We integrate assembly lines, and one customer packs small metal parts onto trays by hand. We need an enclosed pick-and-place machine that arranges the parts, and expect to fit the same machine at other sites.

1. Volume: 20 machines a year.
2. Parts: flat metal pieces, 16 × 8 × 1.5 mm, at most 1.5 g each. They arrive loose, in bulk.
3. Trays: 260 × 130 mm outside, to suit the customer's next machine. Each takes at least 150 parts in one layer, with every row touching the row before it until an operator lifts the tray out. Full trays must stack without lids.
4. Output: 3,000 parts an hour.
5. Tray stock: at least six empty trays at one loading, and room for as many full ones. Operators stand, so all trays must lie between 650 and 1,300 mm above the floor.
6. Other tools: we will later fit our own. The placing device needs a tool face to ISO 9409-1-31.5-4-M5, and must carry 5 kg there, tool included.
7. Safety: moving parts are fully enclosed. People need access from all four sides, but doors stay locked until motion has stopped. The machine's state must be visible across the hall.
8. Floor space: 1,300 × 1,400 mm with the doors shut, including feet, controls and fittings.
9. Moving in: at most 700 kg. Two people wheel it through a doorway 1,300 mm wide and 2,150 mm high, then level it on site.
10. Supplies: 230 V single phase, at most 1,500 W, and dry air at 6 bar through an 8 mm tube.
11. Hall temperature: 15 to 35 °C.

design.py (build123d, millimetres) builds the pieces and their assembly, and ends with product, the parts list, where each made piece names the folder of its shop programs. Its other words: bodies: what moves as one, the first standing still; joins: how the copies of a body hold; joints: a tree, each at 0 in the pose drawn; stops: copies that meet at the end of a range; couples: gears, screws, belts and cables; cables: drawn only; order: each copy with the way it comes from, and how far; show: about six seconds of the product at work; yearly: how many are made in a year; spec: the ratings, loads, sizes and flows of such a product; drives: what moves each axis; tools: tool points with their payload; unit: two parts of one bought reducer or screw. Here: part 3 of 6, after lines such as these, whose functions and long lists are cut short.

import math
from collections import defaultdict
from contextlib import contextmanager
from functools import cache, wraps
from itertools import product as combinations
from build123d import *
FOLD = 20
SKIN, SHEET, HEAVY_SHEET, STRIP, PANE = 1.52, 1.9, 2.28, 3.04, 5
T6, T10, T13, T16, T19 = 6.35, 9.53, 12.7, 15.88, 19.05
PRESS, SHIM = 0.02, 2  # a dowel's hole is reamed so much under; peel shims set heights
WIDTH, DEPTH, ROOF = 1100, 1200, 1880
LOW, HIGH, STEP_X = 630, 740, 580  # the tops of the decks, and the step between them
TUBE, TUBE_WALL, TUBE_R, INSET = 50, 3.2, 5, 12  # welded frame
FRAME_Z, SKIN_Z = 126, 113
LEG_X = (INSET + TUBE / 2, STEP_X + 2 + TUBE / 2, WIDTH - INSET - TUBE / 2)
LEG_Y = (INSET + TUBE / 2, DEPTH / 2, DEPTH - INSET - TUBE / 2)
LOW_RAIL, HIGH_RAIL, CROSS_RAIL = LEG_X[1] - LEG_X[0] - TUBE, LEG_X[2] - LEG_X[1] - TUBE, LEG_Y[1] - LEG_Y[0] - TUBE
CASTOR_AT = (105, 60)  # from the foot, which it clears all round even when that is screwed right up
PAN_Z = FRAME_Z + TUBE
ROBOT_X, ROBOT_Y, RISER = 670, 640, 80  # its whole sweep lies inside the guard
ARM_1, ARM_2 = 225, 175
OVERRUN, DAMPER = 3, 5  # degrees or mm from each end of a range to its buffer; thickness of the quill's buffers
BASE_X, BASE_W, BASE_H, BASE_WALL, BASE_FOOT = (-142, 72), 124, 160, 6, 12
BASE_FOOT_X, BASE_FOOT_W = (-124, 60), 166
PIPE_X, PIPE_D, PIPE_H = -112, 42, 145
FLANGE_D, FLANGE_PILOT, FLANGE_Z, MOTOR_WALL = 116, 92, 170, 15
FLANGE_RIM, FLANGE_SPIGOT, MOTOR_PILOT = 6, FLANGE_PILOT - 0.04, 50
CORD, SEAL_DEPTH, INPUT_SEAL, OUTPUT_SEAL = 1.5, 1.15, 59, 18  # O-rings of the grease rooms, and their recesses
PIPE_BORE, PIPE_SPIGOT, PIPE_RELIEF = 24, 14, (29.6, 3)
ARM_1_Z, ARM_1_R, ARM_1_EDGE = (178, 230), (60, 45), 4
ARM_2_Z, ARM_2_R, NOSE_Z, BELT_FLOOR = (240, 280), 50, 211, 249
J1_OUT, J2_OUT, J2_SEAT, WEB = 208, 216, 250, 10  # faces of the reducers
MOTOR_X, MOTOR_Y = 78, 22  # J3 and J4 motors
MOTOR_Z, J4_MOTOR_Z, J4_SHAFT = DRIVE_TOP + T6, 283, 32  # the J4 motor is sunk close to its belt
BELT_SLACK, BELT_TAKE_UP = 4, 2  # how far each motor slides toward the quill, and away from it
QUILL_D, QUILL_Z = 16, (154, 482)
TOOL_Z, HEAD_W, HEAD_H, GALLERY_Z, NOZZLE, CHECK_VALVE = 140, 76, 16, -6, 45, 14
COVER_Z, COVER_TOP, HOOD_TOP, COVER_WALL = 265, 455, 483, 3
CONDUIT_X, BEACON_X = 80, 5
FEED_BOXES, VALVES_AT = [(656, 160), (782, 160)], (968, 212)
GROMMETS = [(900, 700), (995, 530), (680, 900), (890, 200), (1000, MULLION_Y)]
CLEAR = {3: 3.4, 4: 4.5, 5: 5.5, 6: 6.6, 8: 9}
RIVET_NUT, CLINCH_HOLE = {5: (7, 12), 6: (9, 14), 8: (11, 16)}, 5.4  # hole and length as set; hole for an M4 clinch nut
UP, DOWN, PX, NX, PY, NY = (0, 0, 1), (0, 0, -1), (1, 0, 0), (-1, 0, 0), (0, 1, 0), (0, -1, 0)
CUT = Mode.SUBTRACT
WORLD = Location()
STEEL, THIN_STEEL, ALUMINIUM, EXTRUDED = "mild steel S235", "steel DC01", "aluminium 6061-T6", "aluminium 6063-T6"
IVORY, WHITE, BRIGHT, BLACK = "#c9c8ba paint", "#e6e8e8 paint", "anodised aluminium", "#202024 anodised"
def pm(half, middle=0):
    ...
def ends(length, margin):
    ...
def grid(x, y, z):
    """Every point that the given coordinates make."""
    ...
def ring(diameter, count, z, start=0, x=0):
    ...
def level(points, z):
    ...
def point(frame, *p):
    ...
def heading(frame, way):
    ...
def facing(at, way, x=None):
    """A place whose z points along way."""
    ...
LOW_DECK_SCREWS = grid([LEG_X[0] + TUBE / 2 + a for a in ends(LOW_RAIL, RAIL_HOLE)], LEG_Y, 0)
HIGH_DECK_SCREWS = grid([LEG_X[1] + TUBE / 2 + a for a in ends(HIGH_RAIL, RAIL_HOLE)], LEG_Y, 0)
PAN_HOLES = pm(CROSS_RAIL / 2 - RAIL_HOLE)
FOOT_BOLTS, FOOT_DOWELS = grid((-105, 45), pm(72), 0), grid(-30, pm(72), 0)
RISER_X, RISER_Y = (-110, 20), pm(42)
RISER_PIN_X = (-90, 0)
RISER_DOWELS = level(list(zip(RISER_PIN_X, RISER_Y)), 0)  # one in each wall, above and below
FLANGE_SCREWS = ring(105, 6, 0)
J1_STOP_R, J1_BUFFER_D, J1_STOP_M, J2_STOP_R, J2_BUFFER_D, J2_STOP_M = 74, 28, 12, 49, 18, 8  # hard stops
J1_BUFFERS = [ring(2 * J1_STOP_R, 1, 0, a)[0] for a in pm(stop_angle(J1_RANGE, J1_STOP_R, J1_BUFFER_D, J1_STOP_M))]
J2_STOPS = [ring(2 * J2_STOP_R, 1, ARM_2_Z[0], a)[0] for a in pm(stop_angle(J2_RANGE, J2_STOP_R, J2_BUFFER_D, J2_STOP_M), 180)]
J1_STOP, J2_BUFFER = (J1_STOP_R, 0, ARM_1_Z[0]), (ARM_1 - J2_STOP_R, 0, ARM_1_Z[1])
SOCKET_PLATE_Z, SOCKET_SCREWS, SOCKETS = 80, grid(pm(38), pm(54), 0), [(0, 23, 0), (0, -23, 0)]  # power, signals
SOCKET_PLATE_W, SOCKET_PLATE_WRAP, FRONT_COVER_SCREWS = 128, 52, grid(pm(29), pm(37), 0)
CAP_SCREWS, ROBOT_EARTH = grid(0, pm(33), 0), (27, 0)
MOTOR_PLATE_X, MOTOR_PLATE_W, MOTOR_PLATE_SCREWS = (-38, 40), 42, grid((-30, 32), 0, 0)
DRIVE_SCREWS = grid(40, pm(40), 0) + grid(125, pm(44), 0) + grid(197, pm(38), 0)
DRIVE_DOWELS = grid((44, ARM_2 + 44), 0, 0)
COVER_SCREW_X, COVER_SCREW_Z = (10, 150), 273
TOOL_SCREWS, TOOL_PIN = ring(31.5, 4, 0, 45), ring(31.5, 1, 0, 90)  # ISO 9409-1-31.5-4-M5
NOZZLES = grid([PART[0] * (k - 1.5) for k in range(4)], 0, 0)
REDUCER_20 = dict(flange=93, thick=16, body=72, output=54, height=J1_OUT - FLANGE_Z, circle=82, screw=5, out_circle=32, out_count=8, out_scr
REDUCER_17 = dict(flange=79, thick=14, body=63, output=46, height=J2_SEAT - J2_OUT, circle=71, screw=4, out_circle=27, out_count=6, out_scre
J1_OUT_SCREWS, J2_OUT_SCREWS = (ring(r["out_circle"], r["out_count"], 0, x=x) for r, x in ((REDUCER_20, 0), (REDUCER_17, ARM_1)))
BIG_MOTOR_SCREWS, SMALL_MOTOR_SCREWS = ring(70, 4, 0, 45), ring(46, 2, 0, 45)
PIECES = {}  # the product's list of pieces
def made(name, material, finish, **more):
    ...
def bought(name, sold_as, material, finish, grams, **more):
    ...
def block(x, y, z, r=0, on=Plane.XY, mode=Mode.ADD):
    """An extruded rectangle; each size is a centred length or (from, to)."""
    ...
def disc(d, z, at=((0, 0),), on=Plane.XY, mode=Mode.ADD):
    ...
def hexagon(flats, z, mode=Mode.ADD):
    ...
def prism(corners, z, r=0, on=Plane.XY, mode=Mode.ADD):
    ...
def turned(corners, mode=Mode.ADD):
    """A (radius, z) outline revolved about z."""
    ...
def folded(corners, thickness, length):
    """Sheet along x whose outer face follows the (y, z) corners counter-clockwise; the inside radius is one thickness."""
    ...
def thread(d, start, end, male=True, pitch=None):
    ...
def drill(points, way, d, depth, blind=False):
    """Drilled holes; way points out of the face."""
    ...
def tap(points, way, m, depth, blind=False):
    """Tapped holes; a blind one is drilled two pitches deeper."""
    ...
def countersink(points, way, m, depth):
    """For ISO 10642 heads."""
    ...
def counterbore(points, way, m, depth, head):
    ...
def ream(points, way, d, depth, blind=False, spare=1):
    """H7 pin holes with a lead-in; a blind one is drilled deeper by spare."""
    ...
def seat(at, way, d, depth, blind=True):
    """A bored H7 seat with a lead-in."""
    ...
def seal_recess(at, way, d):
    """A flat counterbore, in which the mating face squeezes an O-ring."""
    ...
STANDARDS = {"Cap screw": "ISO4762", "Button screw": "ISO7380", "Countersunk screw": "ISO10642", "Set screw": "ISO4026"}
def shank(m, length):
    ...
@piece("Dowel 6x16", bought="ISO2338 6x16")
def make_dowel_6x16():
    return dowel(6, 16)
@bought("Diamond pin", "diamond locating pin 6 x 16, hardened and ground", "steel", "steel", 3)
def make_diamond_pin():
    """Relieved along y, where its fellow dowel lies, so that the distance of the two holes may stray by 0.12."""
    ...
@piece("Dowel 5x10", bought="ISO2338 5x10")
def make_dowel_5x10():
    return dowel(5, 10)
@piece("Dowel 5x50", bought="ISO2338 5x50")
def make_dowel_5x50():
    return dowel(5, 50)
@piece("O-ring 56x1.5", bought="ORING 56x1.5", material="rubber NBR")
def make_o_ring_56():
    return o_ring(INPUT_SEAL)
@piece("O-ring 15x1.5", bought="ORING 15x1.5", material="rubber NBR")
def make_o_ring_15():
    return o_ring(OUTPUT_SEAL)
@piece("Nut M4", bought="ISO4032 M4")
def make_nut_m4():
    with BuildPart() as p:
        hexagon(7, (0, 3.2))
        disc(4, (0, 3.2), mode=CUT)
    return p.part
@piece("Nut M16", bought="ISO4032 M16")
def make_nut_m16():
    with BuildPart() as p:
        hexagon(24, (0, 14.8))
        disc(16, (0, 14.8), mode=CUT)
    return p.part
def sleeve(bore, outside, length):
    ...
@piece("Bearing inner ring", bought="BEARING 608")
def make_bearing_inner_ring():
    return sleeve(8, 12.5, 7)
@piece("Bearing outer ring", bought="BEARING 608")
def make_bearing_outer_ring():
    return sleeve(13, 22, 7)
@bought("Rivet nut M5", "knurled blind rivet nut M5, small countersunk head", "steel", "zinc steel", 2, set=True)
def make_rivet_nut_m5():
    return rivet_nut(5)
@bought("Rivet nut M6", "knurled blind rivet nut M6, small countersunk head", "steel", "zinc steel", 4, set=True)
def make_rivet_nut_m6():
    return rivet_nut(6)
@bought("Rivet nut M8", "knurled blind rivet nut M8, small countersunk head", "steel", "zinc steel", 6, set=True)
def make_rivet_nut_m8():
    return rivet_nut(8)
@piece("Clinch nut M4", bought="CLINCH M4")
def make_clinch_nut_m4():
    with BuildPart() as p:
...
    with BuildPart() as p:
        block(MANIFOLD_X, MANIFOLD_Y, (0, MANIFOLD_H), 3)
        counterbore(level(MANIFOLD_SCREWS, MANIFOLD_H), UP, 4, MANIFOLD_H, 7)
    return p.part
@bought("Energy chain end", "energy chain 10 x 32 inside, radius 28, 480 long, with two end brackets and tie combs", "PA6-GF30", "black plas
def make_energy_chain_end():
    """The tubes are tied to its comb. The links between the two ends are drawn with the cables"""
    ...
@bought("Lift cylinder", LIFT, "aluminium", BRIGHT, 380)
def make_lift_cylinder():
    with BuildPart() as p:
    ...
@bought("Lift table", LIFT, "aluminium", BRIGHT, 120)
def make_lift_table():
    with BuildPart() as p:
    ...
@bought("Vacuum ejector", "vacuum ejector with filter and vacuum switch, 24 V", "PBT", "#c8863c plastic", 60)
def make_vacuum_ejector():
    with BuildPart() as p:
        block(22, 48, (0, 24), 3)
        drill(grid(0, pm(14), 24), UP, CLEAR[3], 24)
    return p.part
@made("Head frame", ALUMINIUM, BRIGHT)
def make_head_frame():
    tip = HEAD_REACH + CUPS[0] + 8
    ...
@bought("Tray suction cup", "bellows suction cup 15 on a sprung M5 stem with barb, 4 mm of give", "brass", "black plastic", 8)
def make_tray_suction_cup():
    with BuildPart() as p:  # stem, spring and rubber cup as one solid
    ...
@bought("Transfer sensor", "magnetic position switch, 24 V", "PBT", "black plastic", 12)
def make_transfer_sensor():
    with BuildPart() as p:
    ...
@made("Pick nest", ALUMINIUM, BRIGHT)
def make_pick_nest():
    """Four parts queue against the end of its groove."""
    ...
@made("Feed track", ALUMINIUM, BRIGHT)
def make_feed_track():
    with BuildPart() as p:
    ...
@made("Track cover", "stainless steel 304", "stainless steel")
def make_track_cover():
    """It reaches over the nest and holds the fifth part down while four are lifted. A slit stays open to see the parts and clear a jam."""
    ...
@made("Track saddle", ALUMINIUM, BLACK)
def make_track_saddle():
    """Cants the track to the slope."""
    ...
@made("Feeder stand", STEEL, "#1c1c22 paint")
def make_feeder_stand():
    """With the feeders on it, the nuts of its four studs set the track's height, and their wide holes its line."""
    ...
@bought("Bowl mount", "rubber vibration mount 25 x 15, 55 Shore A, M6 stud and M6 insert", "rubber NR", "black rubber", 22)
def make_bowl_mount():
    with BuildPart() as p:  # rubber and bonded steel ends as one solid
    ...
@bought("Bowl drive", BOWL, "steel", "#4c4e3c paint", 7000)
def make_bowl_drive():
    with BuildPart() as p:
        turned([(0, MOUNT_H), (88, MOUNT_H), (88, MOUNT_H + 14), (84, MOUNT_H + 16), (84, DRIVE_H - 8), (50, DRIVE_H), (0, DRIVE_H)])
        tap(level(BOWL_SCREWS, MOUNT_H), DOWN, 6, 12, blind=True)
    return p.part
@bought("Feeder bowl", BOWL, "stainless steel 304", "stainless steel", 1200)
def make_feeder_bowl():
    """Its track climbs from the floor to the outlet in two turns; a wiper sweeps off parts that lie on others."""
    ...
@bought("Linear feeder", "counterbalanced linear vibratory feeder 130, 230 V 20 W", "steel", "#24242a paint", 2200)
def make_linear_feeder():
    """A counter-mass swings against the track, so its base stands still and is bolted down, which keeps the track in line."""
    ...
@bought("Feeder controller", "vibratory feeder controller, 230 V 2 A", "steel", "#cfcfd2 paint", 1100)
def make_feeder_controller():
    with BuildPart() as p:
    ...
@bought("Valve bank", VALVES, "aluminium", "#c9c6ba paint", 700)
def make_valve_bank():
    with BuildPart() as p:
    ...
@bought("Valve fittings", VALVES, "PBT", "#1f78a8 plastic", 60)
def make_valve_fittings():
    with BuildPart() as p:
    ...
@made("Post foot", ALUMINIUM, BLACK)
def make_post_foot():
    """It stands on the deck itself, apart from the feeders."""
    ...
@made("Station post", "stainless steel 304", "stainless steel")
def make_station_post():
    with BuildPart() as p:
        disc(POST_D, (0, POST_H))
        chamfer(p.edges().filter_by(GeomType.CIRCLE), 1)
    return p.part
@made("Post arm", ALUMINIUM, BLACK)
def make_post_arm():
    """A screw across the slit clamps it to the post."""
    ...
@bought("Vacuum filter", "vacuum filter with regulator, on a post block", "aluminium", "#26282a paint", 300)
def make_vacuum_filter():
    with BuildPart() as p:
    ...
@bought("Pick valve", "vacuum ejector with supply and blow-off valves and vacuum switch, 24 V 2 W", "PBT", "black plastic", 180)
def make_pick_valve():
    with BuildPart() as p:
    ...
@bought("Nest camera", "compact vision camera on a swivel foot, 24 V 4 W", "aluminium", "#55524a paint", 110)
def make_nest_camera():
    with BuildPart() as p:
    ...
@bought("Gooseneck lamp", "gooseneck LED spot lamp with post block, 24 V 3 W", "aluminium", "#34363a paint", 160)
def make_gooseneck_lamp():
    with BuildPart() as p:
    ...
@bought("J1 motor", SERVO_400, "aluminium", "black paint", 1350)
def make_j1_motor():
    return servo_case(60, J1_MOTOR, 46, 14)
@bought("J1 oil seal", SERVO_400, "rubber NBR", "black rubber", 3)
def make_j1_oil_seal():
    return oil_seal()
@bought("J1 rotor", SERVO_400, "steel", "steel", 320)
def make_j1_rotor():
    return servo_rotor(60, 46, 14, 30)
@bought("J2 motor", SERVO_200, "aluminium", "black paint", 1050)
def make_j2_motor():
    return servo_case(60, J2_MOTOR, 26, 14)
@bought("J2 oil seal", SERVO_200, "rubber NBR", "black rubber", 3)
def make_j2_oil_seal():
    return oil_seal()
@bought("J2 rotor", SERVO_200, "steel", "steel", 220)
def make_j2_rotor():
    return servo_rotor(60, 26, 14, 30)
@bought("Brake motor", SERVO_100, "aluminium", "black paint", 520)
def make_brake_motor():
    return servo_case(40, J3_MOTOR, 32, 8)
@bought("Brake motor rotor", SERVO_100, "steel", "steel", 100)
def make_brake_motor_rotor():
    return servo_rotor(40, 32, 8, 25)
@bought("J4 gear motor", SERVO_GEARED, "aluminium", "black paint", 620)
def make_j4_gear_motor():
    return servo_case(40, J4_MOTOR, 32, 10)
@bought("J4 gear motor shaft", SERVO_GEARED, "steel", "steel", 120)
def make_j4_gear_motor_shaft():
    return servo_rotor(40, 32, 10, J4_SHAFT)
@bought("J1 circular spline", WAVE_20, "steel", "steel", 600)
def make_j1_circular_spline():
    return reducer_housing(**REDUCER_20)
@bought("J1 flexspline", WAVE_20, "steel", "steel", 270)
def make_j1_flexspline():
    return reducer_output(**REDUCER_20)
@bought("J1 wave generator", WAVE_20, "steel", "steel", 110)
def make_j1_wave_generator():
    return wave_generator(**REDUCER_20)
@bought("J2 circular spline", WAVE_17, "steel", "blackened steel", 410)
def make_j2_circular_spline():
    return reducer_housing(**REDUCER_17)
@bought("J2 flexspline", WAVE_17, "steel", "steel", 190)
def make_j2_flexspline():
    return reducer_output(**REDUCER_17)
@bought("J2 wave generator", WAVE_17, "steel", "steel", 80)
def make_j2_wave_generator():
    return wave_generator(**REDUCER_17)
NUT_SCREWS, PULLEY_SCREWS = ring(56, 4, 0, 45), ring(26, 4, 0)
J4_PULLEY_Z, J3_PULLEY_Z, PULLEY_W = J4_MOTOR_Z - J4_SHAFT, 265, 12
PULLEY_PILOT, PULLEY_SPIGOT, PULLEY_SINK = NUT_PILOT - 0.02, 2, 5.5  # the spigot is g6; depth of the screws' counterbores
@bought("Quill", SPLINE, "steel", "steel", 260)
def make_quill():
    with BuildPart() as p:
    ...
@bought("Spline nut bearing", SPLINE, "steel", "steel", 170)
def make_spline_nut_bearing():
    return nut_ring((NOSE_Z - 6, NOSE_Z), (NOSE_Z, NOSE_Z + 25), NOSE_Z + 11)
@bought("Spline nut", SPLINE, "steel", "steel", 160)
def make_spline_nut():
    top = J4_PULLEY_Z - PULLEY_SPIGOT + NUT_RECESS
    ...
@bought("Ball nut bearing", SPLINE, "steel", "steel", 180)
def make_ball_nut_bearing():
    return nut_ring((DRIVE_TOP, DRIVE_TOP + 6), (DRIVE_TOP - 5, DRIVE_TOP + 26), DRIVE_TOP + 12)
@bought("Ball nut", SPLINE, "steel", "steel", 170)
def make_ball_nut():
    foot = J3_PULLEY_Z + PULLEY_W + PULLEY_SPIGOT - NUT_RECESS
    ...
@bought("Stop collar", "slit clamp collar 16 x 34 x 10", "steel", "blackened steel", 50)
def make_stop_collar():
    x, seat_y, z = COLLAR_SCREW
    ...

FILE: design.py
@bought("Quill buffer", "urethane buffer ring 32 x 17 x 5, 90 Shore A", "TPU", "black rubber", 4)
def make_quill_buffer():
    return sleeve(17, 32, DAMPER)


BELT_PITCH, BELT_W, BELT_BACK = 3, 9, 1.3
J3_TEETH, J4_TEETH = (32, 40), (24, 72)


def pulley_d(teeth):
    return teeth * BELT_PITCH / math.pi - 0.76


def toothed_rim(teeth, z):
    with BuildSketch(Plane.XY.offset(z[0])) as rim:
        Circle(pulley_d(teeth) / 2)
        with PolarLocations(pulley_d(teeth) / 2, teeth):
            Rectangle(2.2, 1.5, mode=CUT)  # flat-bottomed gaps
    extrude(rim.sketch, z[1] - z[0], dir=UP)


def motor_pulley(teeth, bore, hub, screw_z):
    """One with a hub is keyed, and has a lead-in in place of its lower flange."""
    with BuildPart() as p:
        toothed_rim(teeth, (1, PULLEY_W - 1))
        disc(pulley_d(teeth) + 4, (PULLEY_W - 1, PULLEY_W))
        disc(pulley_d(teeth) + (-3 if hub else 4), (0, 1))
        if hub:
            disc(pulley_d(teeth), (PULLEY_W, PULLEY_W + hub))
            block((0, bore / 2 + 1.4), 3, (0, PULLEY_W + hub), mode=CUT)
        disc(bore, (0, PULLEY_W + hub), mode=CUT)
        tap([(-pulley_d(teeth) / 2, 0, screw_z)], NX, 5, pulley_d(teeth) / 2 - 2)
    return p.part


def nut_pulley(teeth, flanged=False):
    """Its spigot, below z = 0, centres it on the nut."""
    with BuildPart() as p:
        disc(PULLEY_PILOT, (-PULLEY_SPIGOT, 0))
        chamfer(p.edges().group_by(Axis.Z)[0], 0.3)
        toothed_rim(teeth, (0, PULLEY_W))
        if flanged:
            disc(pulley_d(teeth) + 4, (0, 1))
        disc(QUILL_D + 1.5, (-PULLEY_SPIGOT, PULLEY_W), mode=CUT)
        counterbore(level(PULLEY_SCREWS, PULLEY_W), UP, 3, PULLEY_W + PULLEY_SPIGOT, PULLEY_SINK)
    return p.part


@bought("J3 motor pulley", "timing pulley 3 mm pitch, 32 teeth, flanged, bore 8", "aluminium", BRIGHT, 22)
def make_j3_motor_pulley():
    return motor_pulley(J3_TEETH[0], 8, 0, PULLEY_W / 2)


@bought("J4 motor pulley", "timing pulley 3 mm pitch, 24 teeth, one flange, bore 10 with keyway", "aluminium", BRIGHT, 18)
def make_j4_motor_pulley():
    return motor_pulley(J4_TEETH[0], 10, 10, PULLEY_W + 5)


@bought("J3 nut pulley", "timing pulley 3 mm pitch, 40 teeth, spigot 32 g6, four bolt holes", "aluminium", BRIGHT, 24)
def make_j3_nut_pulley():
    return nut_pulley(J3_TEETH[1])


@bought("J4 nut pulley", "timing pulley 3 mm pitch, 72 teeth, one flange, spigot 32 g6, four bolt holes", "aluminium", BRIGHT, 100)
def make_j4_nut_pulley():
    return nut_pulley(J4_TEETH[1], flanged=True)


BELT_SPAN = math.hypot(ARM_2 - MOTOR_X, MOTOR_Y)
BELT_ANGLE = math.degrees(math.atan2(MOTOR_Y, ARM_2 - MOTOR_X))


def belt(teeth):
    """Round the nut's pulley at the origin and the motor's on -x."""
    small, large = (pulley_d(t) / 2 for t in teeth)
    sin = (large - small) / BELT_SPAN
    cos = math.sqrt(1 - sin * sin)
    with BuildPart() as p:  # without its teeth
        with BuildSketch(Plane.XY.offset((PULLEY_W - BELT_W) / 2)):
            for back, mode in ((BELT_BACK, Mode.ADD), (0, CUT)):
                a, b = large + back, small + back
                with BuildLine():
                    nut = ThreePointArc((-a * sin, -a * cos), (a, 0), (-a * sin, a * cos))
                    motor = ThreePointArc((-BELT_SPAN - b * sin, b * cos), (-BELT_SPAN - b, 0), (-BELT_SPAN - b * sin, -b * cos))
                    Line(nut @ 1, motor @ 0)
                    Line(motor @ 1, nut @ 0)
                make_face(mode=mode)
        extrude(amount=BELT_W)
    return p.part


@bought("J3 belt", "timing belt GT3, 3 mm pitch, 9 wide, 306 long", "rubber CR", "black rubber", 8)
def make_j3_belt():
    return belt(J3_TEETH)


@bought("J4 belt", "timing belt GT3, 3 mm pitch, 9 wide, 348 long", "rubber CR", "black rubber", 9)
def make_j4_belt():
    return belt(J4_TEETH)


def buffer(d, height, m, stud):
    with BuildPart() as p:  # steel core and sleeve as one solid
        turned([*shank(m, stud), (m / 2, 0), (d / 2, 0), (d / 2, height - 0.5), (d / 2 - 0.5, height), (0, height)])
        hexagon(m / 2 + 1, (height - 4, height), CUT)
        thread(m, (0, 0, 0), (0, 0, -stud))
    return p.part


@bought("J1 stop buffer", "urethane-sleeved stop buffer 28 x 17 with M12 stud, class 12.9", "steel", "black plastic", 45)
def make_j1_stop_buffer():
    return buffer(J1_BUFFER_D, ARM_1_Z[0] - BASE_H - 1, J1_STOP_M, BASE_ROOF)


@bought("J2 stop buffer", "urethane-sleeved stop buffer 18 x 9 with M8 stud, class 12.9", "steel", "black plastic", 14)
def make_j2_stop_buffer():
    return buffer(J2_BUFFER_D, ARM_2_Z[0] - ARM_1_Z[1] - 1, J2_STOP_M, 16)


# ------------------------------------------------------------------ SCARA: links

@made("Riser wall", ALUMINIUM, BLACK)
def make_riser_wall():
    with BuildPart() as p:
        block((RISER_X[0] - 35, RISER_X[1] + 35), T19, (0, RISER - T19))
        tap(grid(RISER_X, 0, RISER - T19), UP, 8, 18, blind=True)
        tap(grid(RISER_X, 0, 0), DOWN, 8, 21.5, blind=True)
        ream(grid(RISER_PIN_X, 0, RISER - T19), UP, 6.03, 9, blind=True)
        ream(grid(RISER_PIN_X, 0, 0), DOWN, 6.03, 9, blind=True)
    return p.part


@made("Riser plate", ALUMINIUM, BRIGHT)
def make_riser_plate():
    with BuildPart() as p:
        block((BASE_X[0] - 8, BASE_X[1] + 8), 176, (-T19, 0), 6)
        drill(grid(RISER_X, RISER_Y, 0), UP, CLEAR[8], T19)
        tap(FOOT_BOLTS, UP, 8, T19)
        ream(FOOT_DOWELS, UP, 6 - PRESS, 9, blind=True, spare=0.1)
        ream(level(RISER_DOWELS, -T19), DOWN, 6 - PRESS, 9, blind=True, spare=0.1)
    return p.part


def plan(z, x, width, rear, front):
    """A level section: x from and to, width, and the radii of the rear and front corners."""
    with BuildSketch(Plane.XY.offset(z)) as section:
        with Locations((sum(x) / 2, 0)):
            Rectangle(x[1] - x[0], width)
        fillet(section.vertices().group_by(Axis.X)[0], rear)
        fillet(section.vertices().group_by(Axis.X)[-1], front)
    return section.sketch


BASE_DRAFT, BASE_ROOF, BASE_FACING = 0.02, 14, (5, 4.3)


def base_section(z, inset, draft):
    d, (rear, front) = inset + draft * z, (0, 0) if inset == BASE_WALL else BASE_FACING
    return plan(z, (BASE_X[0] + d - rear, BASE_X[1] - d + front), BASE_W - 2 * d, 16 - d, 22 - d)


def base_shoulder(inset):
    x, z = BASE_X[1] + 5 - inset, BASE_H + 5
    prism([(x, z - 40), (x, z), (x - 20, z)], BASE_W, on=Plane.XZ, mode=CUT)


def base_core(stock=0):
    with BuildPart() as p:
        loft([base_section(z, BASE_WALL, 1.4 * BASE_DRAFT) for z in (-stock, BASE_H - BASE_ROOF)])
        base_shoulder(9.5)
        fillet(p.edges().group_by(Axis.Z)[-1], 2.5)
    return p.part


def base_pattern(stock=0):
    """The outside of the casting, with stock on its foot and top."""
    def foot(z):
        d = 2 * BASE_DRAFT * z
        return plan(z, (BASE_FOOT_X[0] + d, BASE_FOOT_X[1] - d), BASE_FOOT_W - 2 * d, 12 - d, 12 - d)
    with BuildPart() as p:
        loft([base_section(BASE_FOOT + z, z - 3, BASE_DRAFT) for z in (-0.5, 3.5)])  # cove at the foot's root
        block((-121, 52), 2 * BASE_W, (0, BASE_H), mode=Mode.INTERSECT)
        loft([base_section(z, 0, BASE_DRAFT) for z in (-stock, BASE_H + stock)])
        loft([foot(-stock), foot(BASE_FOOT)])
        base_shoulder(0)
    return p.part


SOCKET_WINDOW, FRONT_WINDOW, WINDOW_R, WINDOW_DEPTH = (68, 94), (44, 64), 10, 12


@made("Robot base", "aluminium A356", WHITE, threads=[{"male": False, "d": 32, "pitch": 1.5, "from": [PIPE_X, 0, BASE_H], "to": [PIPE_X, 0, BASE_H - BASE_ROOF]}])
def make_robot_base():
    with BuildPart() as p:
        add(base_pattern())
        add(base_core(), mode=CUT)
        for x, out, (w, h), pattern in zip(BASE_X, (-1, 1), (SOCKET_WINDOW, FRONT_WINDOW), (SOCKET_SCREWS, FRONT_COVER_SCREWS)):
            block((x, x + 10 * out), 200, (0, BASE_H), mode=CUT)  # face for a cover
            block(w, pm(h / 2, SOCKET_PLATE_Z), (x, x - WINDOW_DEPTH * out), WINDOW_R, Plane.YZ, CUT)
            tap([(x, y, SOCKET_PLATE_Z + z) for y, z, _ in pattern], (out, 0, 0), 4, 11)
        seat((0, 0, BASE_H), UP, FLANGE_PILOT, BASE_ROOF, blind=False)
        tap(level(FLANGE_SCREWS, BASE_H), UP, 5, BASE_ROOF)
        tap(level(J1_BUFFERS, BASE_H), UP, J1_STOP_M, BASE_ROOF)
        tap([(PIPE_X, 0, BASE_H)], UP, 32, BASE_ROOF)
        drill(FOOT_BOLTS, DOWN, CLEAR[8], BASE_FOOT)
        ream(FOOT_DOWELS, DOWN, 6.03, BASE_FOOT)
    return p.part


@made("Socket plate", THIN_STEEL, "#1c2450 paint")
def make_socket_plate():
    """It wraps the base's rear corners; x is the height."""
    half, edge = SOCKET_PLATE_W / 2, SHEET - SOCKET_PLATE_WRAP
    with BuildPart() as p:
        folded([(half, edge), (half, SHEET), (-half, SHEET), (-half, edge)], SHEET, (-60, 78))
        for d, places in ((32.3, SOCKETS), (CLEAR[4], SOCKET_SCREWS + [(*ROBOT_EARTH, 0)])):
            disc(d, (0, SHEET), [(y, -x) for x, y, _ in places], mode=CUT)
    return p.part


@made("Base front cover", THIN_STEEL, "#20283a paint")
def make_base_front_cover():
    """Inspection cover over the J1 motor."""
    with BuildPart() as p:
        block(72, 88, (0, SHEET), 4)
        disc(CLEAR[4], (0, SHEET), FRONT_COVER_SCREWS, mode=CUT)
    return p.part


def robot_socket():
    with BuildPart() as p:
        turned([(0, -16), (14, -16), (14, -11), (16, -11), (16, 0), (19, 0), (19, 4), (17, 4), (17, 8), (20, 8), (20, 22), (15, 24), (10, 42), (0, 42)])
        thread(32, (0, 0, 0), (0, 0, -11))
    return p.part


@bought("Power socket", "keyed circular connector M32, 17 poles 400 V 13 A, with plug", "zinc", "zinc steel", 110)
def make_power_socket():
    """Three phases and earth for each of four motors, and the base's earth."""
    return robot_socket()


@bought("Signal socket", "keyed screened circular connector M32, 37 poles 60 V 3 A, with plug", "zinc", "zinc steel", 110)
def make_signal_socket():
    """Six cores and a screen for each of four encoders, three brakes and the lamp: 36 poles."""
    return robot_socket()


@made("J1 flange", ALUMINIUM, WHITE)
def make_j1_flange():
    """Carries the motor below and the reducer above; z = 0 is the base's top."""
    top, spigot = FLANGE_Z - BASE_H, FLANGE_SPIGOT / 2
    pilot, crest, seal = MOTOR_PILOT / 2, top + FLANGE_RIM, INPUT_SEAL / 2
    foot, rim, register = top - MOTOR_WALL, FLANGE_D / 2, REDUCER_20["flange"] / 2
    with BuildPart() as p:
        turned([(seal, foot), (spigot - 0.5, foot), (spigot, foot + 0.5), (spigot, 0), (rim, 0), (rim, crest - 1), (rim - 1, crest),
                (register + 0.5, crest), (register, crest - 0.5), (register, top), (seal, top), (seal, top - SEAL_DEPTH),
                (pilot, top - SEAL_DEPTH), (pilot, foot + SEAL_DEPTH), (seal, foot + SEAL_DEPTH)])
        counterbore(level(FLANGE_SCREWS, crest), UP, 5, crest, FLANGE_RIM)
        tap(ring(REDUCER_20["circle"], 8, top, 22.5), UP, 5, MOTOR_WALL)
        tap(level(BIG_MOTOR_SCREWS, top), UP, 5, MOTOR_WALL)
    return p.part


@made("Arm 1", ALUMINIUM, WHITE)
def make_arm_1():
    bottom, top = ARM_1_Z
    with BuildPart() as p:
        with BuildSketch(Plane.XY.offset(bottom)) as outline:
            Circle(ARM_1_R[0])
            with Locations((ARM_1 / 2, 0)):
                SlotCenterToCenter(ARM_1, 2 * ARM_1_R[1])
            fillet(outline.vertices().filter_by_position(Axis.X, 10, 100), 120)
        extrude(amount=top - bottom)
        fillet(p.edges().group_by(Axis.Z)[-1], ARM_1_EDGE)
        # shoulder
        disc(REDUCER_20["flange"] + 4, (bottom, J1_OUT - 2), mode=CUT)
        seat((0, 0, J1_OUT - 2), DOWN, REDUCER_20["output"], 2)
        seal_recess((0, 0, J1_OUT), DOWN, OUTPUT_SEAL)
        disc(54, (J1_OUT + WEB, top), mode=CUT)
        disc(80.6, (top - STRIP, top), mode=CUT)
        drill(level(J1_OUT_SCREWS, J1_OUT + WEB), UP, CLEAR[6], WEB)
        tap(level(CAP_SCREWS, top - STRIP), UP, 3, 8, blind=True)
        tap([J1_STOP], DOWN, J1_STOP_M, 28, blind=True)
        # pockets with a rib between them, and the elbow
        for x in ((90, 124), (130, 164)):
            block(x, 78, (bottom, top - 12), 12, mode=CUT)
        disc(74, (bottom, J2_OUT - WEB), [(ARM_1, 0)], mode=CUT)
        disc(REDUCER_17["body"] + 4, (J2_OUT + 2, top), [(ARM_1, 0)], mode=CUT)
        seat((ARM_1, 0, J2_OUT + 2), UP, REDUCER_17["output"], 2)
        seal_recess((ARM_1, 0, J2_OUT), UP, OUTPUT_SEAL)
        drill(level(J2_OUT_SCREWS, J2_OUT), UP, CLEAR[5], WEB)
        tap([J2_BUFFER], UP, J2_STOP_M, 18, blind=True)
    return p.part


@made("Shoulder cap", "aluminium 5052-H32", WHITE)
def make_shoulder_cap():
    with BuildPart() as p:
        disc(80, (-STRIP, 0))
        countersink(CAP_SCREWS, UP, 3, STRIP)
    return p.part

@made("Arm 2", ALUMINIUM, "#1c2c58 paint")
def make_arm_2():
    (bottom, top), motor_seat = ARM_2_Z, J2_SEAT + MOTOR_WALL
    with BuildPart() as p:
        with BuildSketch(Plane.XY.offset(bottom)):
            with Locations((ARM_2 / 2, 0)):
                SlotCenterToCenter(ARM_2, 2 * ARM_2_R)
        extrude(amount=top - bottom)
        disc(76, (NOSE_Z, bottom), [(ARM_2, 0)])
        # elbow
        seat((0, 0, bottom), DOWN, REDUCER_17["flange"], J2_SEAT - bottom)
        block(66, 66, (motor_seat, top), 10, mode=CUT)
        seal_recess((0, 0, motor_seat), UP, INPUT_SEAL)
        seal_recess((0, 0, J2_SEAT), DOWN, INPUT_SEAL)
        seat((0, 0, motor_seat - SEAL_DEPTH), UP, MOTOR_PILOT, MOTOR_WALL - SEAL_DEPTH, blind=False)
        tap(level(BIG_MOTOR_SCREWS, motor_seat), UP, 5, MOTOR_WALL)
        tap(ring(REDUCER_17["circle"], 8, J2_SEAT, 22.5), DOWN, 4, 8, blind=True)
        tap(J2_STOPS, DOWN, J2_STOP_M, 18, blind=True)
        # belt room
        with BuildSketch(Plane.XY.offset(BELT_FLOOR)) as room:
            with Locations((MOTOR_X + 5, 0)):
                RectangleRounded(52, 90, 7)
            with Locations((ARM_2 - 40, 0)):
                SlotCenterToCenter(80, 76)
        extrude(room.sketch, top - BELT_FLOOR, mode=CUT)
        block((MOTOR_X - 27, MOTOR_X + 20), (-45, 3), (J4_MOTOR_Z - T6 - 1, top), 7, mode=CUT)  # room for the J4 cradle
        seat((ARM_2, 0, NOSE_Z), DOWN, 48, BELT_FLOOR - NOSE_Z, blind=False)
        tap(level(around((ARM_2, 0), NUT_SCREWS), NOSE_Z), DOWN, 4, 8, blind=True)
        tap(level(DRIVE_SCREWS, top), UP, 4, 11, blind=True)
        ream(level(DRIVE_DOWELS, top), UP, 6 - PRESS, 10, blind=True)
        for side in (1, -1):
            tap(grid(COVER_SCREW_X, side * ARM_2_R, COVER_SCREW_Z), (0, side, 0), 4, 8, blind=True)
    return p.part


CRADLE = 48  # length of the part that is sunk


@made("Drive plate", ALUMINIUM, BRIGHT)
def make_drive_plate():
    """Carries the ball nut and both motors. Through its window a finger and a tension gauge reach both belts."""
    with BuildPart() as p:
        with BuildSketch():
            with Locations((ARM_2, 0)):
                Circle(ARM_2_R - 0.5)
                Rectangle(ARM_2 - 35, 2 * ARM_2_R - 1, align=(Align.MAX, Align.CENTER))
            middle, slide = MOTOR_X + (BELT_SLACK - BELT_TAKE_UP) / 2, BELT_SLACK + BELT_TAKE_UP
            with Locations((middle, MOTOR_Y)):
                SlotCenterToCenter(slide, 26, mode=CUT)
            with Locations((middle, -MOTOR_Y)):
                RectangleRounded(CRADLE + slide, MOTOR_PLATE_W + 0.6, 7, mode=CUT)
            with Locations((128.5, 0)):
                RectangleRounded(25, 68, 7, mode=CUT)
        extrude(amount=-T6)
        seat((ARM_2, 0, 0), UP, 48, T6, blind=False)
        tap(around((ARM_2, 0), NUT_SCREWS) + [s for y in pm(MOTOR_Y) for s in around((MOTOR_X, y), MOTOR_PLATE_SCREWS)], UP, 4, T6)
        drill(DRIVE_SCREWS, UP, CLEAR[4], T6)
        ream(DRIVE_DOWELS, UP, 6.03, T6)
    return p.part


def motor_slide(sunk):
    """It slides under two screws in its ears, to tension the belt; the motor's face lies so far below its top."""
    with BuildPart() as p:
        block(CRADLE, MOTOR_PLATE_W, (-T6 - sunk, 0), 7)
        side = [(MOTOR_PLATE_X[0], 9), (-CRADLE / 2, MOTOR_PLATE_W / 2), (CRADLE / 2, MOTOR_PLATE_W / 2), (MOTOR_PLATE_X[1], 9)]
        prism([(x, -y) for x, y in side] + side[::-1], (-T6, 0), 3)
        if sunk:
            block(41, MOTOR_PLATE_W, (-sunk, 0), mode=CUT)
        for way in (1, -1):
            block((25.5 * way, 45 * way), CLEAR[4], (-T6, 0), 2, mode=CUT)
        seat((0, 0, -sunk), UP, 30, T6, blind=False)
        tap(level(SMALL_MOTOR_SCREWS, -sunk), UP, 4, T6)
    return p.part


@made("Motor plate", ALUMINIUM, BRIGHT)
def make_motor_plate():
    return motor_slide(0)


@made("J4 cradle", ALUMINIUM, BRIGHT)
def make_j4_cradle():
    return motor_slide(MOTOR_Z - J4_MOTOR_Z)


# Sections of the cover: height, x from and to, width, rear and front corner radius
COVER_ROWS = [(COVER_Z, (-53.7, 228.7), 107.4, 53.4, 53.4), (292, (-53.7, 228.7), 107.4, 53.4, 53.4),
              (385, (-45, 214), 102, 40, 48), (COVER_TOP, (-36, 112), 96, 30, 22)]
HOOD_Z, HOOD_R = (370, 459), (35, 29.5, 28)  # the cone round the quill


def cover_body(inset):
    rows = [(z - inset * (z == COVER_TOP), (x[0] + inset, x[1] - inset * (1.7 if z > 300 else 1)), w - 2 * inset, rear - inset, front - inset)
            for z, x, w, rear, front in COVER_ROWS]
    with BuildPart() as p:
        loft([plan(*row) for row in rows], ruled=True)
        fillet(p.edges().group_by(Axis.Z)[-1], 8 - inset)
        with Locations((ARM_2, 0, HOOD_Z[0])):
            Cone(HOOD_R[0] - inset, HOOD_R[1] - inset, HOOD_Z[1] - HOOD_Z[0], align=(Align.CENTER, Align.CENTER, Align.MIN))
    return p.part


@made("Arm cover", "PA12", "#d4d6da paint")
def make_arm_cover():
    with BuildPart() as p:
        add(cover_body(0))
        loft([plan(COVER_Z, (-56, 231), 112, 55.7, 55.7), plan(COVER_Z + 3.5, (-55, 230), 110, 54.7, 54.7)])  # rim
        add(cover_body(COVER_WALL), mode=CUT)
        for side in (1, -1):
            disc(10, (side * ARM_2_R, side * (ARM_2_R + 1)), grid(COVER_SCREW_X, COVER_SCREW_Z, 0), Plane.XZ)  # pads
        disc(CLEAR[4], 120, grid(COVER_SCREW_X, COVER_SCREW_Z, 0), Plane.XZ, CUT)
        disc(32.4, pm(6, COVER_TOP), [(CONDUIT_X, 0)], mode=CUT)
        disc(22.4, pm(6, COVER_TOP), [(BEACON_X, 0)], mode=CUT)
    return p.part


@made("Quill hood", "PA12", "#d4d6da paint")
def make_quill_hood():
    seam, spigot, roof = HOOD_Z[1], HOOD_R[1] - COVER_WALL - 0.2, HOOD_TOP - COVER_WALL
    with BuildPart() as p:  # bonded on, as the whole cover is too tall for the printer
        turned([(23.5, seam - 5), (spigot - 0.6, seam - 5), (spigot, seam - 4), (spigot, seam), (HOOD_R[1], seam), (HOOD_R[2], HOOD_TOP),
                (20, HOOD_TOP), (20, roof), (23.5, roof)])
    return p.part


@bought("Quill grommet", "snap bush 40 with a 58 flange", "PA6", "black plastic", 12)
def make_quill_grommet():
    with BuildPart() as p:
        turned([(18, 9), (27, 9), (29, 7), (29, 0), (19.8, 0), (19.8, -COVER_WALL), (20.5, -COVER_WALL), (19.4, -7), (18, -7)])
    return p.part


@bought("Servo lamp", "dome indicator lamp 22 mm, amber LED, 24 V 0.5 W", "PC", "#ff8a2a plastic", 25)
def make_servo_lamp():
    with BuildPart() as p:
        disc(32, (0, 22))
        fillet(p.edges().group_by(Axis.Z)[-1], 13)
        panel_barrel(28)
    return p.part


@made("Harness pipe", ALUMINIUM, "polished aluminium", threads=[{"male": True, "d": 32, "pitch": 1.5, "from": [0, 0, -3], "to": [0, 0, -14]}])
def make_harness_pipe():
    r, bore, neck, relief = PIPE_D / 2, PIPE_BORE / 2, PIPE_RELIEF[0] / 2, PIPE_RELIEF[1]
    with BuildPart() as p:
        turned([(bore, -PIPE_SPIGOT), (15, -PIPE_SPIGOT), (16, 1 - PIPE_SPIGOT), (16, -relief), (neck, -relief), (neck, 0),
                (r, 0), (r, PIPE_H - 0.5), (r - 0.5, PIPE_H), (bore, PIPE_H)])
        tap([(0, 0, PIPE_H)], UP, 32, 15)
        disc(30.5, (PIPE_H - 19, PIPE_H), mode=CUT)
    return p.part


@bought("Conduit fitting", "swivel conduit fitting M32 x 1.5 for 24 mm conduit", "PA6", "#a9adb0 plastic", 45)
def make_conduit_fitting():
    with BuildPart() as p:
        turned([(12.5, -12), (16, -12), (16, 0), (21, 0), (21, 8), (23, 10), (23, 32), (19, 38), (12.5, 38)])
        thread(32, (0, 0, 0), (0, 0, -12))
    return p.part


@bought("Conduit nut", "lock nut M32 x 1.5", "PA6", "#a9adb0 plastic", 6)
def make_conduit_nut():
    with BuildPart() as p:
        hexagon(38, (0, 6))
        tap([(0, 0, 6)], UP, 32, 6)
    return p.part


TOOL_D, TOOL_FLANGE_H, TOOL_BORE, TOOL_RECESS, TOOL_SET_SCREWS = 40, 34, 12, (20, 6), (20, 28)


@made("Tool flange", ALUMINIUM, BRIGHT)
def make_tool_flange():
    """Its face, z = 0, is ISO 9409-1-31.5-4-M5."""
    r, stop, bore, recess, deep = TOOL_D / 2, QUILL_Z[0] - TOOL_Z, QUILL_D / 2, TOOL_RECESS[0] / 2, TOOL_RECESS[1]
    with BuildPart() as p:
        turned([(recess + 0.5, 0), (r - 0.5, 0), (r, 0.5), (r, TOOL_FLANGE_H - 0.5), (r - 0.5, TOOL_FLANGE_H), (bore + 0.5, TOOL_FLANGE_H),
                (bore, TOOL_FLANGE_H - 0.5), (bore, stop), (TOOL_BORE / 2, stop), (TOOL_BORE / 2, deep), (recess, deep), (recess, 0.5)])
        tap(TOOL_SCREWS, DOWN, 5, 10.5, blind=True)
        ream(TOOL_PIN, DOWN, 5.03, 7, blind=True)
        tap(grid(20, 0, TOOL_SET_SCREWS), PX, 5, 13)
    return p.part


@made("Vacuum head", ALUMINIUM, BRIGHT)
def make_vacuum_head():
    """A manifold: one cross hole, plugged at both ends, joins the inlet to four nozzles."""
    with BuildPart() as p:
        block(HEAD_W, 42, (-HEAD_H, 0), 6)
        disc(19.96, (0, 4))
        chamfer(p.edges().group_by(Axis.Z)[-1], 0.3)
        drill(TOOL_SCREWS, UP, CLEAR[5], HEAD_H)
        ream(TOOL_PIN, UP, 5, 5, blind=True)
        for side in (1, -1):
            tap([(side * HEAD_W / 2, 0, GALLERY_Z)], (side, 0, 0), 6, 8, blind=True)
            drill([(side * HEAD_W / 2, 0, GALLERY_Z)], (side, 0, 0), 5, HEAD_W / 2, blind=True)
        tap([(0, 0, 4)], UP, 5, 7, blind=True)
        tap(level(NOZZLES, -HEAD_H), DOWN, 5, 6.5, blind=True)
    return p.part


@bought("Vacuum check valve", "vacuum saving valve M5: it shuts to a small bleed while its cup is uncovered", "brass", "nickel", 6)
def make_vacuum_check_valve():
    with BuildPart() as p:  # its poppet is left off
        turned([(1, 5), (2.5, 5), (2.5, 0), (5, 0), (5, -CHECK_VALVE), (1, -CHECK_VALVE)])
        thread(5, (0, 0, 0), (0, 0, 5))
        tap([(0, 0, -CHECK_VALVE)], DOWN, 5, 6.5)
    return p.part


@bought("Suction cup nozzle", "sprung vacuum nozzle M5 with suction cup 6", "brass", "nickel", 9)
def make_suction_cup_nozzle():
    lip = CHECK_VALVE - NOZZLE
    with BuildPart() as p:  # body, sprung stem and rubber cup as one solid
        turned([(1, 5), (2.5, 5), (2.5, 0), (4.5, 0), (4.5, -16), (2, -16), (2, lip + 4), (3, lip), (2.5, lip), (1, lip + 3)])
        thread(5, (0, 0, 0), (0, 0, 5))
    return p.part


@bought("Tube fitting", "push-in fitting M5 for 4 mm tube", "brass", "nickel", 4)
def make_tube_fitting():
    with BuildPart() as p:
        turned([(1.2, -5), (2.5, -5), (2.5, 0), (4.5, 0), (4.5, 15), (2, 15), (2, 4), (1.2, 4)])
        thread(5, (0, 0, 0), (0, 0, -5))
    return p.part


# ------------------------------------------------------------------ electrics in the cabinet

PAN_W, BACKPLATE_W = CROSS_RAIL - 6, CROSS_RAIL - 24
BACKPLATE_X = LEG_X[1] + TUBE / 2 + HEAVY_SHEET  # its face
BACKPLATE_FOOT, BACKPLATE_SCREW = PAN_Z + SHEET, HIGH - T19 - TUBE / 2
BACKPLATE_TOP, BACKPLATE_HEEL = BACKPLATE_SCREW + 18, 45
DIN_HEIGHTS, DUCT_HEIGHTS, DIN_LENGTH, DIN_SCREWS = (590, 390), (490, 290), 460, pm(222)
CONTROLLER_X, CONTROLLER_SCREWS = 820, grid(pm(120), pm(88), 0)
BOARD, BOARD_AT, BOARD_SCREWS = (80, 56), (120, 230), grid(pm(35), pm(23), 0)
EARTH_AT, BOARD_T = (205, 230, 0), 1.6
SHORT_DIN_AT, SHORT_DIN_LENGTH, SHORT_DIN_SCREWS = (-85, 230), 290, pm(137)
BACKPLATE_NUTS = grid(DIN_SCREWS, DIN_HEIGHTS + DUCT_HEIGHTS, 0) + around(SHORT_DIN_AT, grid(SHORT_DIN_SCREWS, 0, 0)) + [EARTH_AT]


@made("Floor pan", "galvanised steel DX51D", "zinc steel")
def make_floor_pan():
    with BuildPart() as p:
        folded([(-PAN_W / 2, FOLD), (-PAN_W / 2, 0), (PAN_W / 2, 0), (PAN_W / 2, FOLD)], SHEET, ends(WIDTH, 20))
        disc(8, (0, SHEET), grid(LEG_X, PAN_HOLES, 0), mode=CUT)
        drill(level(around((CONTROLLER_X, 0), CONTROLLER_SCREWS), SHEET), UP, CLINCH_HOLE, SHEET)
    return p.part


@made("Backplate", "galvanised steel DX51D", "zinc steel")
def make_backplate():
    """Its face is z = 0 and y is the height; the foot is folded back."""
    with BuildPart() as p:
        folded([(BACKPLATE_TOP, 0), (BACKPLATE_FOOT, 0), (BACKPLATE_FOOT, -BACKPLATE_HEEL)], HEAVY_SHEET, BACKPLATE_W)
        disc(8, (-HEAVY_SHEET, 0), grid(PAN_HOLES, BACKPLATE_SCREW, 0), mode=CUT)
        drill(grid(PAN_HOLES, BACKPLATE_FOOT, LEG_X[1] - BACKPLATE_X), NY, 8, HEAVY_SHEET)
        drill(BACKPLATE_NUTS, UP, CLINCH_HOLE, HEAVY_SHEET)
        drill(around(BOARD_AT, BOARD_SCREWS), UP, 4.2, HEAVY_SHEET)
    return p.part


def top_hat_rail(length, holes):
    side = [(13.5, 0), (13.5, 6.5), (17.5, 6.5), (17.5, 7.5), (12.5, 7.5), (12.5, 1)]
    with BuildPart() as p:
        prism(side + [(-y, z) for y, z in side[::-1]], length, on=Plane.YZ)
        drill(grid(holes, 0, 1), UP, 5, 1)
    return p.part


@bought("DIN rail", "top-hat rail EN 60715 35 x 7.5, 460 long", "steel", "zinc steel", 150)
def make_din_rail():
    return top_hat_rail(DIN_LENGTH, DIN_SCREWS)


@bought("Short DIN rail", "top-hat rail EN 60715 35 x 7.5, 290 long", "steel", "zinc steel", 95)
def make_short_din_rail():
    return top_hat_rail(SHORT_DIN_LENGTH, SHORT_DIN_SCREWS)


@bought("Wire duct", "slotted wiring duct 40 x 40, 460 long", "PVC", "grey plastic", 140)
def make_wire_duct():
    with BuildPart() as p:  # without its lid
        block(DIN_LENGTH, 40, (0, 40))
        block(DIN_LENGTH, 36, (2, 40), mode=CUT)
        with Locations((0, 0, 26)), GridLocations(25, 0, 17, 1):
            Box(12, 40, 28, mode=CUT)
        drill(grid(DIN_SCREWS, 0, 2), UP, 5, 2)
    return p.part


DIN_SIZES = {"Circuit breaker": (36, 84, 74, 2), "Mains filter": (44, 90, 70, 7), "Contactor": (45, 80, 90, 6),
             "Power supply": (63, 124, 118, 5), "Servo driver": (44, 140, 135, 7), "Safety relay": (62, 100, 112, 10),
             "PLC": (150, 90, 84, 10), "Vision unit": (60, 124, 110, 3),
             "Mains terminals": (56, 48, 48, 9), "Terminal strip": (144, 48, 48, 24), "Signal terminals": (200, 48, 48, 32)}


def din_device(width, height, depth, poles):
    """A module that clips over a 35 mm rail, with a row of terminals above and below."""
    with BuildPart() as p:
        block(width, height, (4, depth - 18))
        block(width, height / 2, (depth - 18, depth))
        block(width, 35.2, (6.4, 7.5), mode=CUT)
        block(width, 34, (4, 6.4), mode=CUT)
        terminals = grid([width * ((k + 0.5) / poles - 0.5) for k in range(poles)], pm(height * 0.38), 0)
        disc(5.4, (depth - 22, depth - 18), terminals, mode=CUT)
    return p.part


@bought("Circuit breaker", "two-pole circuit breaker C10 with residual current trip, 230 V 10 A, DIN rail clip", "PC-ABS V0", "white plastic", 220)
def make_circuit_breaker():
    return din_device(*DIN_SIZES["Circuit breaker"])


@bought("Mains filter", "mains filter 230 V 10 A, DIN rail clip", "PC-ABS V0", "zinc steel", 300)
def make_mains_filter():
    return din_device(*DIN_SIZES["Mains filter"])


@bought("Contactor", "three-pole safety contactor 18 A with mirror contact, coil 24 V with diode, DIN rail clip", "PC-ABS V0", "dark grey plastic", 350)
def make_contactor():
    return din_device(*DIN_SIZES["Contactor"])


@bought("Power supply", "power supply 230 V to 24 V 10 A 240 W, fused, DIN rail clip", "PC-ABS V0", "zinc steel", 1000)
def make_power_supply():
    return din_device(*DIN_SIZES["Power supply"])


@bought("Servo driver", "AC servo driver 230 V 100 W, 4 A peak, separate 24 V control supply, two-channel safe stop, brake output, DIN rail clip", "PC-ABS V0", "black plastic", 800)
def make_servo_driver():
    return din_device(*DIN_SIZES["Servo driver"])


@bought("Safety relay", "two-channel safety relay 24 V with instant and delayed outputs, reset, feedback loop and lock output, DIN rail clip", "PC-ABS V0", "yellow plastic", 180)
def make_safety_relay():
    return din_device(*DIN_SIZES["Safety relay"])


@bought("PLC", "PLC 24 V, 24 inputs, 16 sourcing outputs, pulse output, Ethernet, DIN rail clip", "PC-ABS V0", "dark grey plastic", 600)
def make_plc():
    return din_device(*DIN_SIZES["PLC"])


@bought("Vision unit", "vision controller 24 V 20 W, DIN rail clip", "PC-ABS V0", "black plastic", 700)
def make_vision_unit():
    return din_device(*DIN_SIZES["Vision unit"])


@bought("Terminal strip", "terminal strip, 24 ways in 12 pairs, each branch with a 4 A fuse, DIN rail clip", "PC-ABS V0", "grey plastic", 260)
def make_terminal_strip():
    """24 V and 0 V by turns. The seventh and eighth pairs are bridged to each other only, and carry the switched supply."""
    return din_device(*DIN_SIZES["Terminal strip"])


@bought("Mains terminals", "terminal strip 400 V 24 A, 4 ways with jumper slots and 5 earth ways, DIN rail clip", "PC-ABS V0", "grey plastic", 110)
def make_mains_terminals():
    """Live, neutral and earth twice, then three earths. Two jumpers join the two groups; the rail joins the earth ways."""
    return din_device(*DIN_SIZES["Mains terminals"])


@bought("Signal terminals", "terminal strip, 32 ways, DIN rail clip", "PC-ABS V0", "grey plastic", 300)
def make_signal_terminals():
    return din_device(*DIN_SIZES["Signal terminals"])


@bought("Robot controller", "four-axis robot controller with servo drivers and three brake outputs, 230 V 1 kW, "
        "separate 24 V control supply, two-channel safe stop", "steel", "#d0d0c8 paint", 7000)
def make_robot_controller():
    with BuildPart() as p:
        block(300, 150, (0, 266), 3)
        block(280, 196, (0, 2), 3)
        block((150, 162), 50, (60, 90), 2)
        block((150, 162), 50, (150, 180), 2)
        with Locations((0, 0, 266)), GridLocations(20, 0, 10, 1):
            Box(6, 100, 4, mode=CUT)
        drill(level(CONTROLLER_SCREWS, 2), UP, 5, 2)
    return p.part


@bought("Main switch", "lockable two-pole isolator switch 230 V 20 A, for a 22 mm hole", "PA6 V0", "red plastic", 120)
def make_main_switch():
    with BuildPart() as p:
        block(64, 64, (0, 6), 5)
        disc(50, (6, 16))
        block(12, 54, (16, 32), 3)
        panel_barrel(60)
    return p.part


EARTH_WAYS = grid((-30, -23, -16, -9, 9, 16, 23, 30), 0, 6)


@bought("Earth bar", "earth bar with eight screw terminals and a toothed lock washer", "brass", "brass", 28)
def make_earth_bar():
    with BuildPart() as p:
        block(70, 9, (0, 6))
        drill([(0, 0, 6)], UP, CLEAR[4], 6)
        drill(EARTH_WAYS, UP, 4, 4, blind=True)
    return p.part


def earth_lug(m):
    with BuildPart() as p:
        disc(2 * m, (0, 1.6))
        block(4, (0, 7), (0, 1.6))
        block(4, (7, 14), (0, 4), 1)
        disc(m + 0.3, (0, 1.6), mode=CUT)
    return p.part


@bought("Earth lug", "ring lug M4 with toothed lock washer", "brass", "zinc steel", 2)
def make_earth_lug():
    return earth_lug(4)


@bought("Frame earth lug", "ring lug M6 with toothed lock washer", "brass", "zinc steel", 2)
def make_frame_earth_lug():
    return earth_lug(6)


@bought("Mains plug", "mains plug 250 V 16 A with earth, moulded on its cord", "PVC", "black plastic", 60)
def make_mains_plug():
    with BuildPart() as p:
        turned([(0, 0), (7, 0), (9, 20), (18, 30), (18, 52), (0, 52)])
        disc(4.8, (52, 71), grid(pm(9.5), 0, 0))
    return p.part


@bought("Air unit", "filter regulator with dump valve 24 V, 8 mm push-in ports, panel mounting", "aluminium", "light grey plastic", 400)
def make_air_unit():
    with BuildPart() as p:
        block(44, 44, (0, 44), 4)
        disc(34, (22, 96), [(0, 22)], Plane.XZ)
        disc(28, (-60, -22), [(0, 22)], Plane.XZ)
        disc(38, (44, 56))
        disc(14, (22, 34), [(0, 22)], Plane.YZ)
        disc(8, (24, 34), [(0, 22)], Plane.YZ, CUT)  # inlet
        panel_barrel(24)
    return p.part


@bought("Lift regulator", "relieving pressure regulator 0.2 to 2 bar with gauge, 6 mm push-in ports, panel mounting", "aluminium", "light grey plastic", 160)
def make_lift_regulator():
    with BuildPart() as p:
        block(40, 40, (0, 40), 4)
        disc(28, (-52, -20), [(0, 20)], Plane.XZ)  # knob
        disc(34, (40, 50))  # gauge
        panel_barrel(24)
    return p.part


@made("Valve board", "FR4", "green")
def make_valve_board():
    with BuildPart() as p:
        block(*BOARD, (0, BOARD_T))
        disc(3.2, (0, BOARD_T), BOARD_SCREWS, mode=CUT)
    return p.part


# ------------------------------------------------------------------ assembly: each copy's place, body and step

PLACES, BODIES = defaultdict(list), defaultdict(list, frame=[])
JOINS, JOINTS, STOPS, ORDER = [], [], [], []
_benches = [(ORDER, "frame")]
FLIP = Rot(180, 0, 0)


def copy_at(name, place, body=None):
    PLACES[name].append(place)
    copy = f"{name}-{len(PLACES[name])}"
    BODIES[body or _benches[-1][1]].append(copy)
    return copy


def step(copies, way, travel, then=None, **words):
    """The way out from their place: a straight move, and then a second one if that is needed."""
    moves = {"path": [list(Vector(way) * travel), list(then)]} if then else {"from": list(way), "travel": travel}
    _benches[-1][0].append({"put": copies, **moves, **words})


def put(name, place, way=UP, travel=80, body=None, **words):
    """One copy, which comes from way in its own coordinates."""
    copy = copy_at(name, place, body)
    step([copy], heading(place, way), travel, **words)
    return copy


def put_unit(parts, way, travel=80):
    """The parts of one bought unit, each (name, place, body), in one step."""
    copies = [copy_at(*part) for part in parts]
    step(copies, way, travel)
    return copies


def fit(name, frame, points, way, body=None, travel=40, then=None):
    """Like parts on one face, each with its z along way."""
    copies = [copy_at(name, frame * facing(p, way), body) for p in points]
    step(copies, heading(frame, way), travel, then)
    return copies

def screws(kind, m, length, frame, points, way, body=None, clear=8, then=None, locked=False):
    name = f"{kind} screw M{m}x{length}" + " with thread lock" * locked
    PIECES[name] = {"bought": f"{STANDARDS[kind + ' screw']} M{m}x{length}"}
    return fit(name, frame, points, way, body, length + clear, then)


def quarter_turn(name, place):
    return put(name, place, travel=15, turn={"at": list(place.position), "axis": list(heading(place, UP)), "angle": 90})


def join(kind, copy, *others):
    JOINS.extend([copy, other, kind] for other in others)


@contextmanager
def group(name, way, travel, body=None, then=None):
    """What is put inside is built aside, and then comes from way as one."""
    _benches.append(([], body or _benches[-1][1]))
    yield
    steps, _ = _benches.pop()
    _benches[-1][0].append({"group": name, "steps": steps})
    step(["@" + name], way, travel, then)


def joint(name, kind, on, moves, frame, axis=UP, **words):
    JOINTS.append({"name": name, "type": kind, "on": on, "moves": moves, "at": list(frame.position), "axis": list(heading(frame, axis)), **words})


def lying(start, way):
    """The place of a tube or profile that runs level, with its y up."""
    return facing(start, way, x=PY if way == PX else NX)


def panel_device(name, face, at, sheet):
    """A device in a round hole, with its nut behind the sheet."""
    copy = put(name, face * Pos(*at[:2]))
    fit("Gland nut" if name == "Cable gland" else "Ring nut", face, [(*at[:2], -sheet)], DOWN, travel=62)
    return copy


TUBES = {"Low leg": LOW - T19 - FRAME_Z, "High leg": HIGH - T19 - FRAME_Z, "Rear leg": HIGH - T19 - FRAME_Z,
         "Low bay tube": LOW_RAIL, "High bay tube": HIGH_RAIL, "Cross tube": CROSS_RAIL}


def tube_at(p):
    for name, length in TUBES.items():
        for k, place in enumerate(PLACES[name], 1):
            x, y, z = point(place.inverse(), *p)
            if max(abs(x), abs(y)) < TUBE / 2 + 0.1 and 0 < z < length:
                return f"{name}-{k}"


def rivet_nuts(m, frame, points, way, then=None):
    for nut, p in zip(fit(f"Rivet nut M{m}", frame, points, way, travel=20, then=then), points):
        join("stake", nut, tube_at(point(frame, *p)))  # upset behind the wall with a setting tool


def locating_pins(host, frame, points):
    """One round and one diamond pin, both pressed in."""
    first, second = (Vector(p) for p in points)
    diamond = frame * facing(second, UP, (second - first).cross(Vector(UP)))
    join("press", host, put("Dowel 6x16", frame * Pos(first), travel=40), put("Diamond pin", diamond, travel=40))


def clinch_nuts(sheet, frame, points, way):
    join("press", sheet, *fit("Clinch nut M4", frame, points, way, travel=12))


def earth_stud(face, at, sheet):
    """A screw and nut of its own, on a spot that is kept free of paint."""
    screws("Button", 4, 8, face, [(*at, 0)], UP)
    put("Earth lug", face * Pos(*at, -sheet) * FLIP, travel=12)
    fit("Nut M4", face, [(*at, -sheet - 1.6)], DOWN, travel=12)


def assemble_cabinet():
    legs = {}
    for (i, x), (j, y) in combinations(enumerate(LEG_X), enumerate(LEG_Y)):
        turn = (0, 0, -90)[j] if i == 0 else (90, 90, 180)[j]
        legs[i, j] = copy_at("Rear leg" if (i, j) == (2, 1) else "High leg" if i else "Low leg", Pos(x, y, FRAME_Z) * Rot(0, 0, turn))
    bottom, low, high = FRAME_Z + TUBE / 2, LOW - T19 - TUBE / 2, HIGH - T19 - TUBE / 2
    for j, y in enumerate(LEG_Y):  # MIG fillet welds, in a jig
        for i, x in enumerate(LEG_X):
            tubes = []
            for upper in (False, True):
                if i:
                    start = (LEG_X[i - 1] + TUBE / 2, y, (low, high)[i - 1] if upper else bottom)
                    tubes.append(put(("Low bay tube", "High bay tube")[i - 1], lying(start, PX)))
                    join("weld", tubes[-1], legs[i - 1, j])
                if j:
                    start = (x, LEG_Y[j - 1] + TUBE / 2, (high if i else low) if upper else bottom)
                    tubes.append(put("Cross tube", lying(start, PY) * Rot(0, 0, 90 * (upper and i == 1))))
                    join("weld", tubes[-1], legs[i, j - 1])
            step([legs[i, j]], PX, 80)
            join("weld", legs[i, j], *tubes)
    join("weld", put("Step sheet", facing((LEG_X[1] - TUBE / 2 - SKIN, 0, 0), PX, PY), DOWN), *[legs[1, j] for j in range(3)])
    plates = []
    for i, j in combinations((0, 2), range(3)):
        over = j != 2 if i else j != 1
        plates.append(facing((LEG_X[i], LEG_Y[j], FRAME_Z - T16 / 2), DOWN if over else UP, NX if i else PX if j else PY))
        join("weld", put("Foot plate", plates[-1], UP if over else DOWN, 40), legs[i, j])
    under = FRAME_Z - T16
    for k, plate in enumerate(plates):
        x, y, _ = plate.position
        put("Castor", Pos(*point(plate, *CASTOR_AT, 0)[:2], under) * Rot(0, 0, (-130, 180, 180, 0, 0, 0)[k]), DOWN, 20)
        with group(f"foot {k + 1}", DOWN, 70):
            put("Levelling foot", Pos(x, y, 0))
            put("Nut M16", Pos(x, y, under - 14.8))
    for j, y in enumerate(LEG_Y):
        join("press", put("Tube plug", Pos(LEG_X[1], y, FRAME_Z) * FLIP, travel=30), legs[1, j])


def assemble_decks():
    """The tubes are drilled after welding, with each deck as its own template."""
    rivet_nuts(8, WORLD, level(LOW_DECK_SCREWS, LOW - T19) + level(HIGH_DECK_SCREWS, HIGH - T19), UP)
    put("Low deck", Pos(0, 0, LOW), travel=150)
    with group("high deck", UP, 150):
        deck = put("High deck", Pos(0, 0, HIGH))
        join("snap", deck, *fit("Deck grommet", WORLD, level(GROMMETS, HIGH), UP))
        for at in FEED_BOXES:
            put("Feeder controller", Pos(*at, HIGH))
        put_unit([("Valve bank", Pos(*VALVES_AT, HIGH)), ("Valve fittings", Pos(*VALVES_AT, HIGH))], UP)
        screws("Cap", 5, 25, WORLD, level(UNIT_SCREWS, HIGH - T19), DOWN)
    screws("Countersunk", 8, 35, WORLD, level(LOW_DECK_SCREWS, LOW) + level(HIGH_DECK_SCREWS, HIGH), UP)
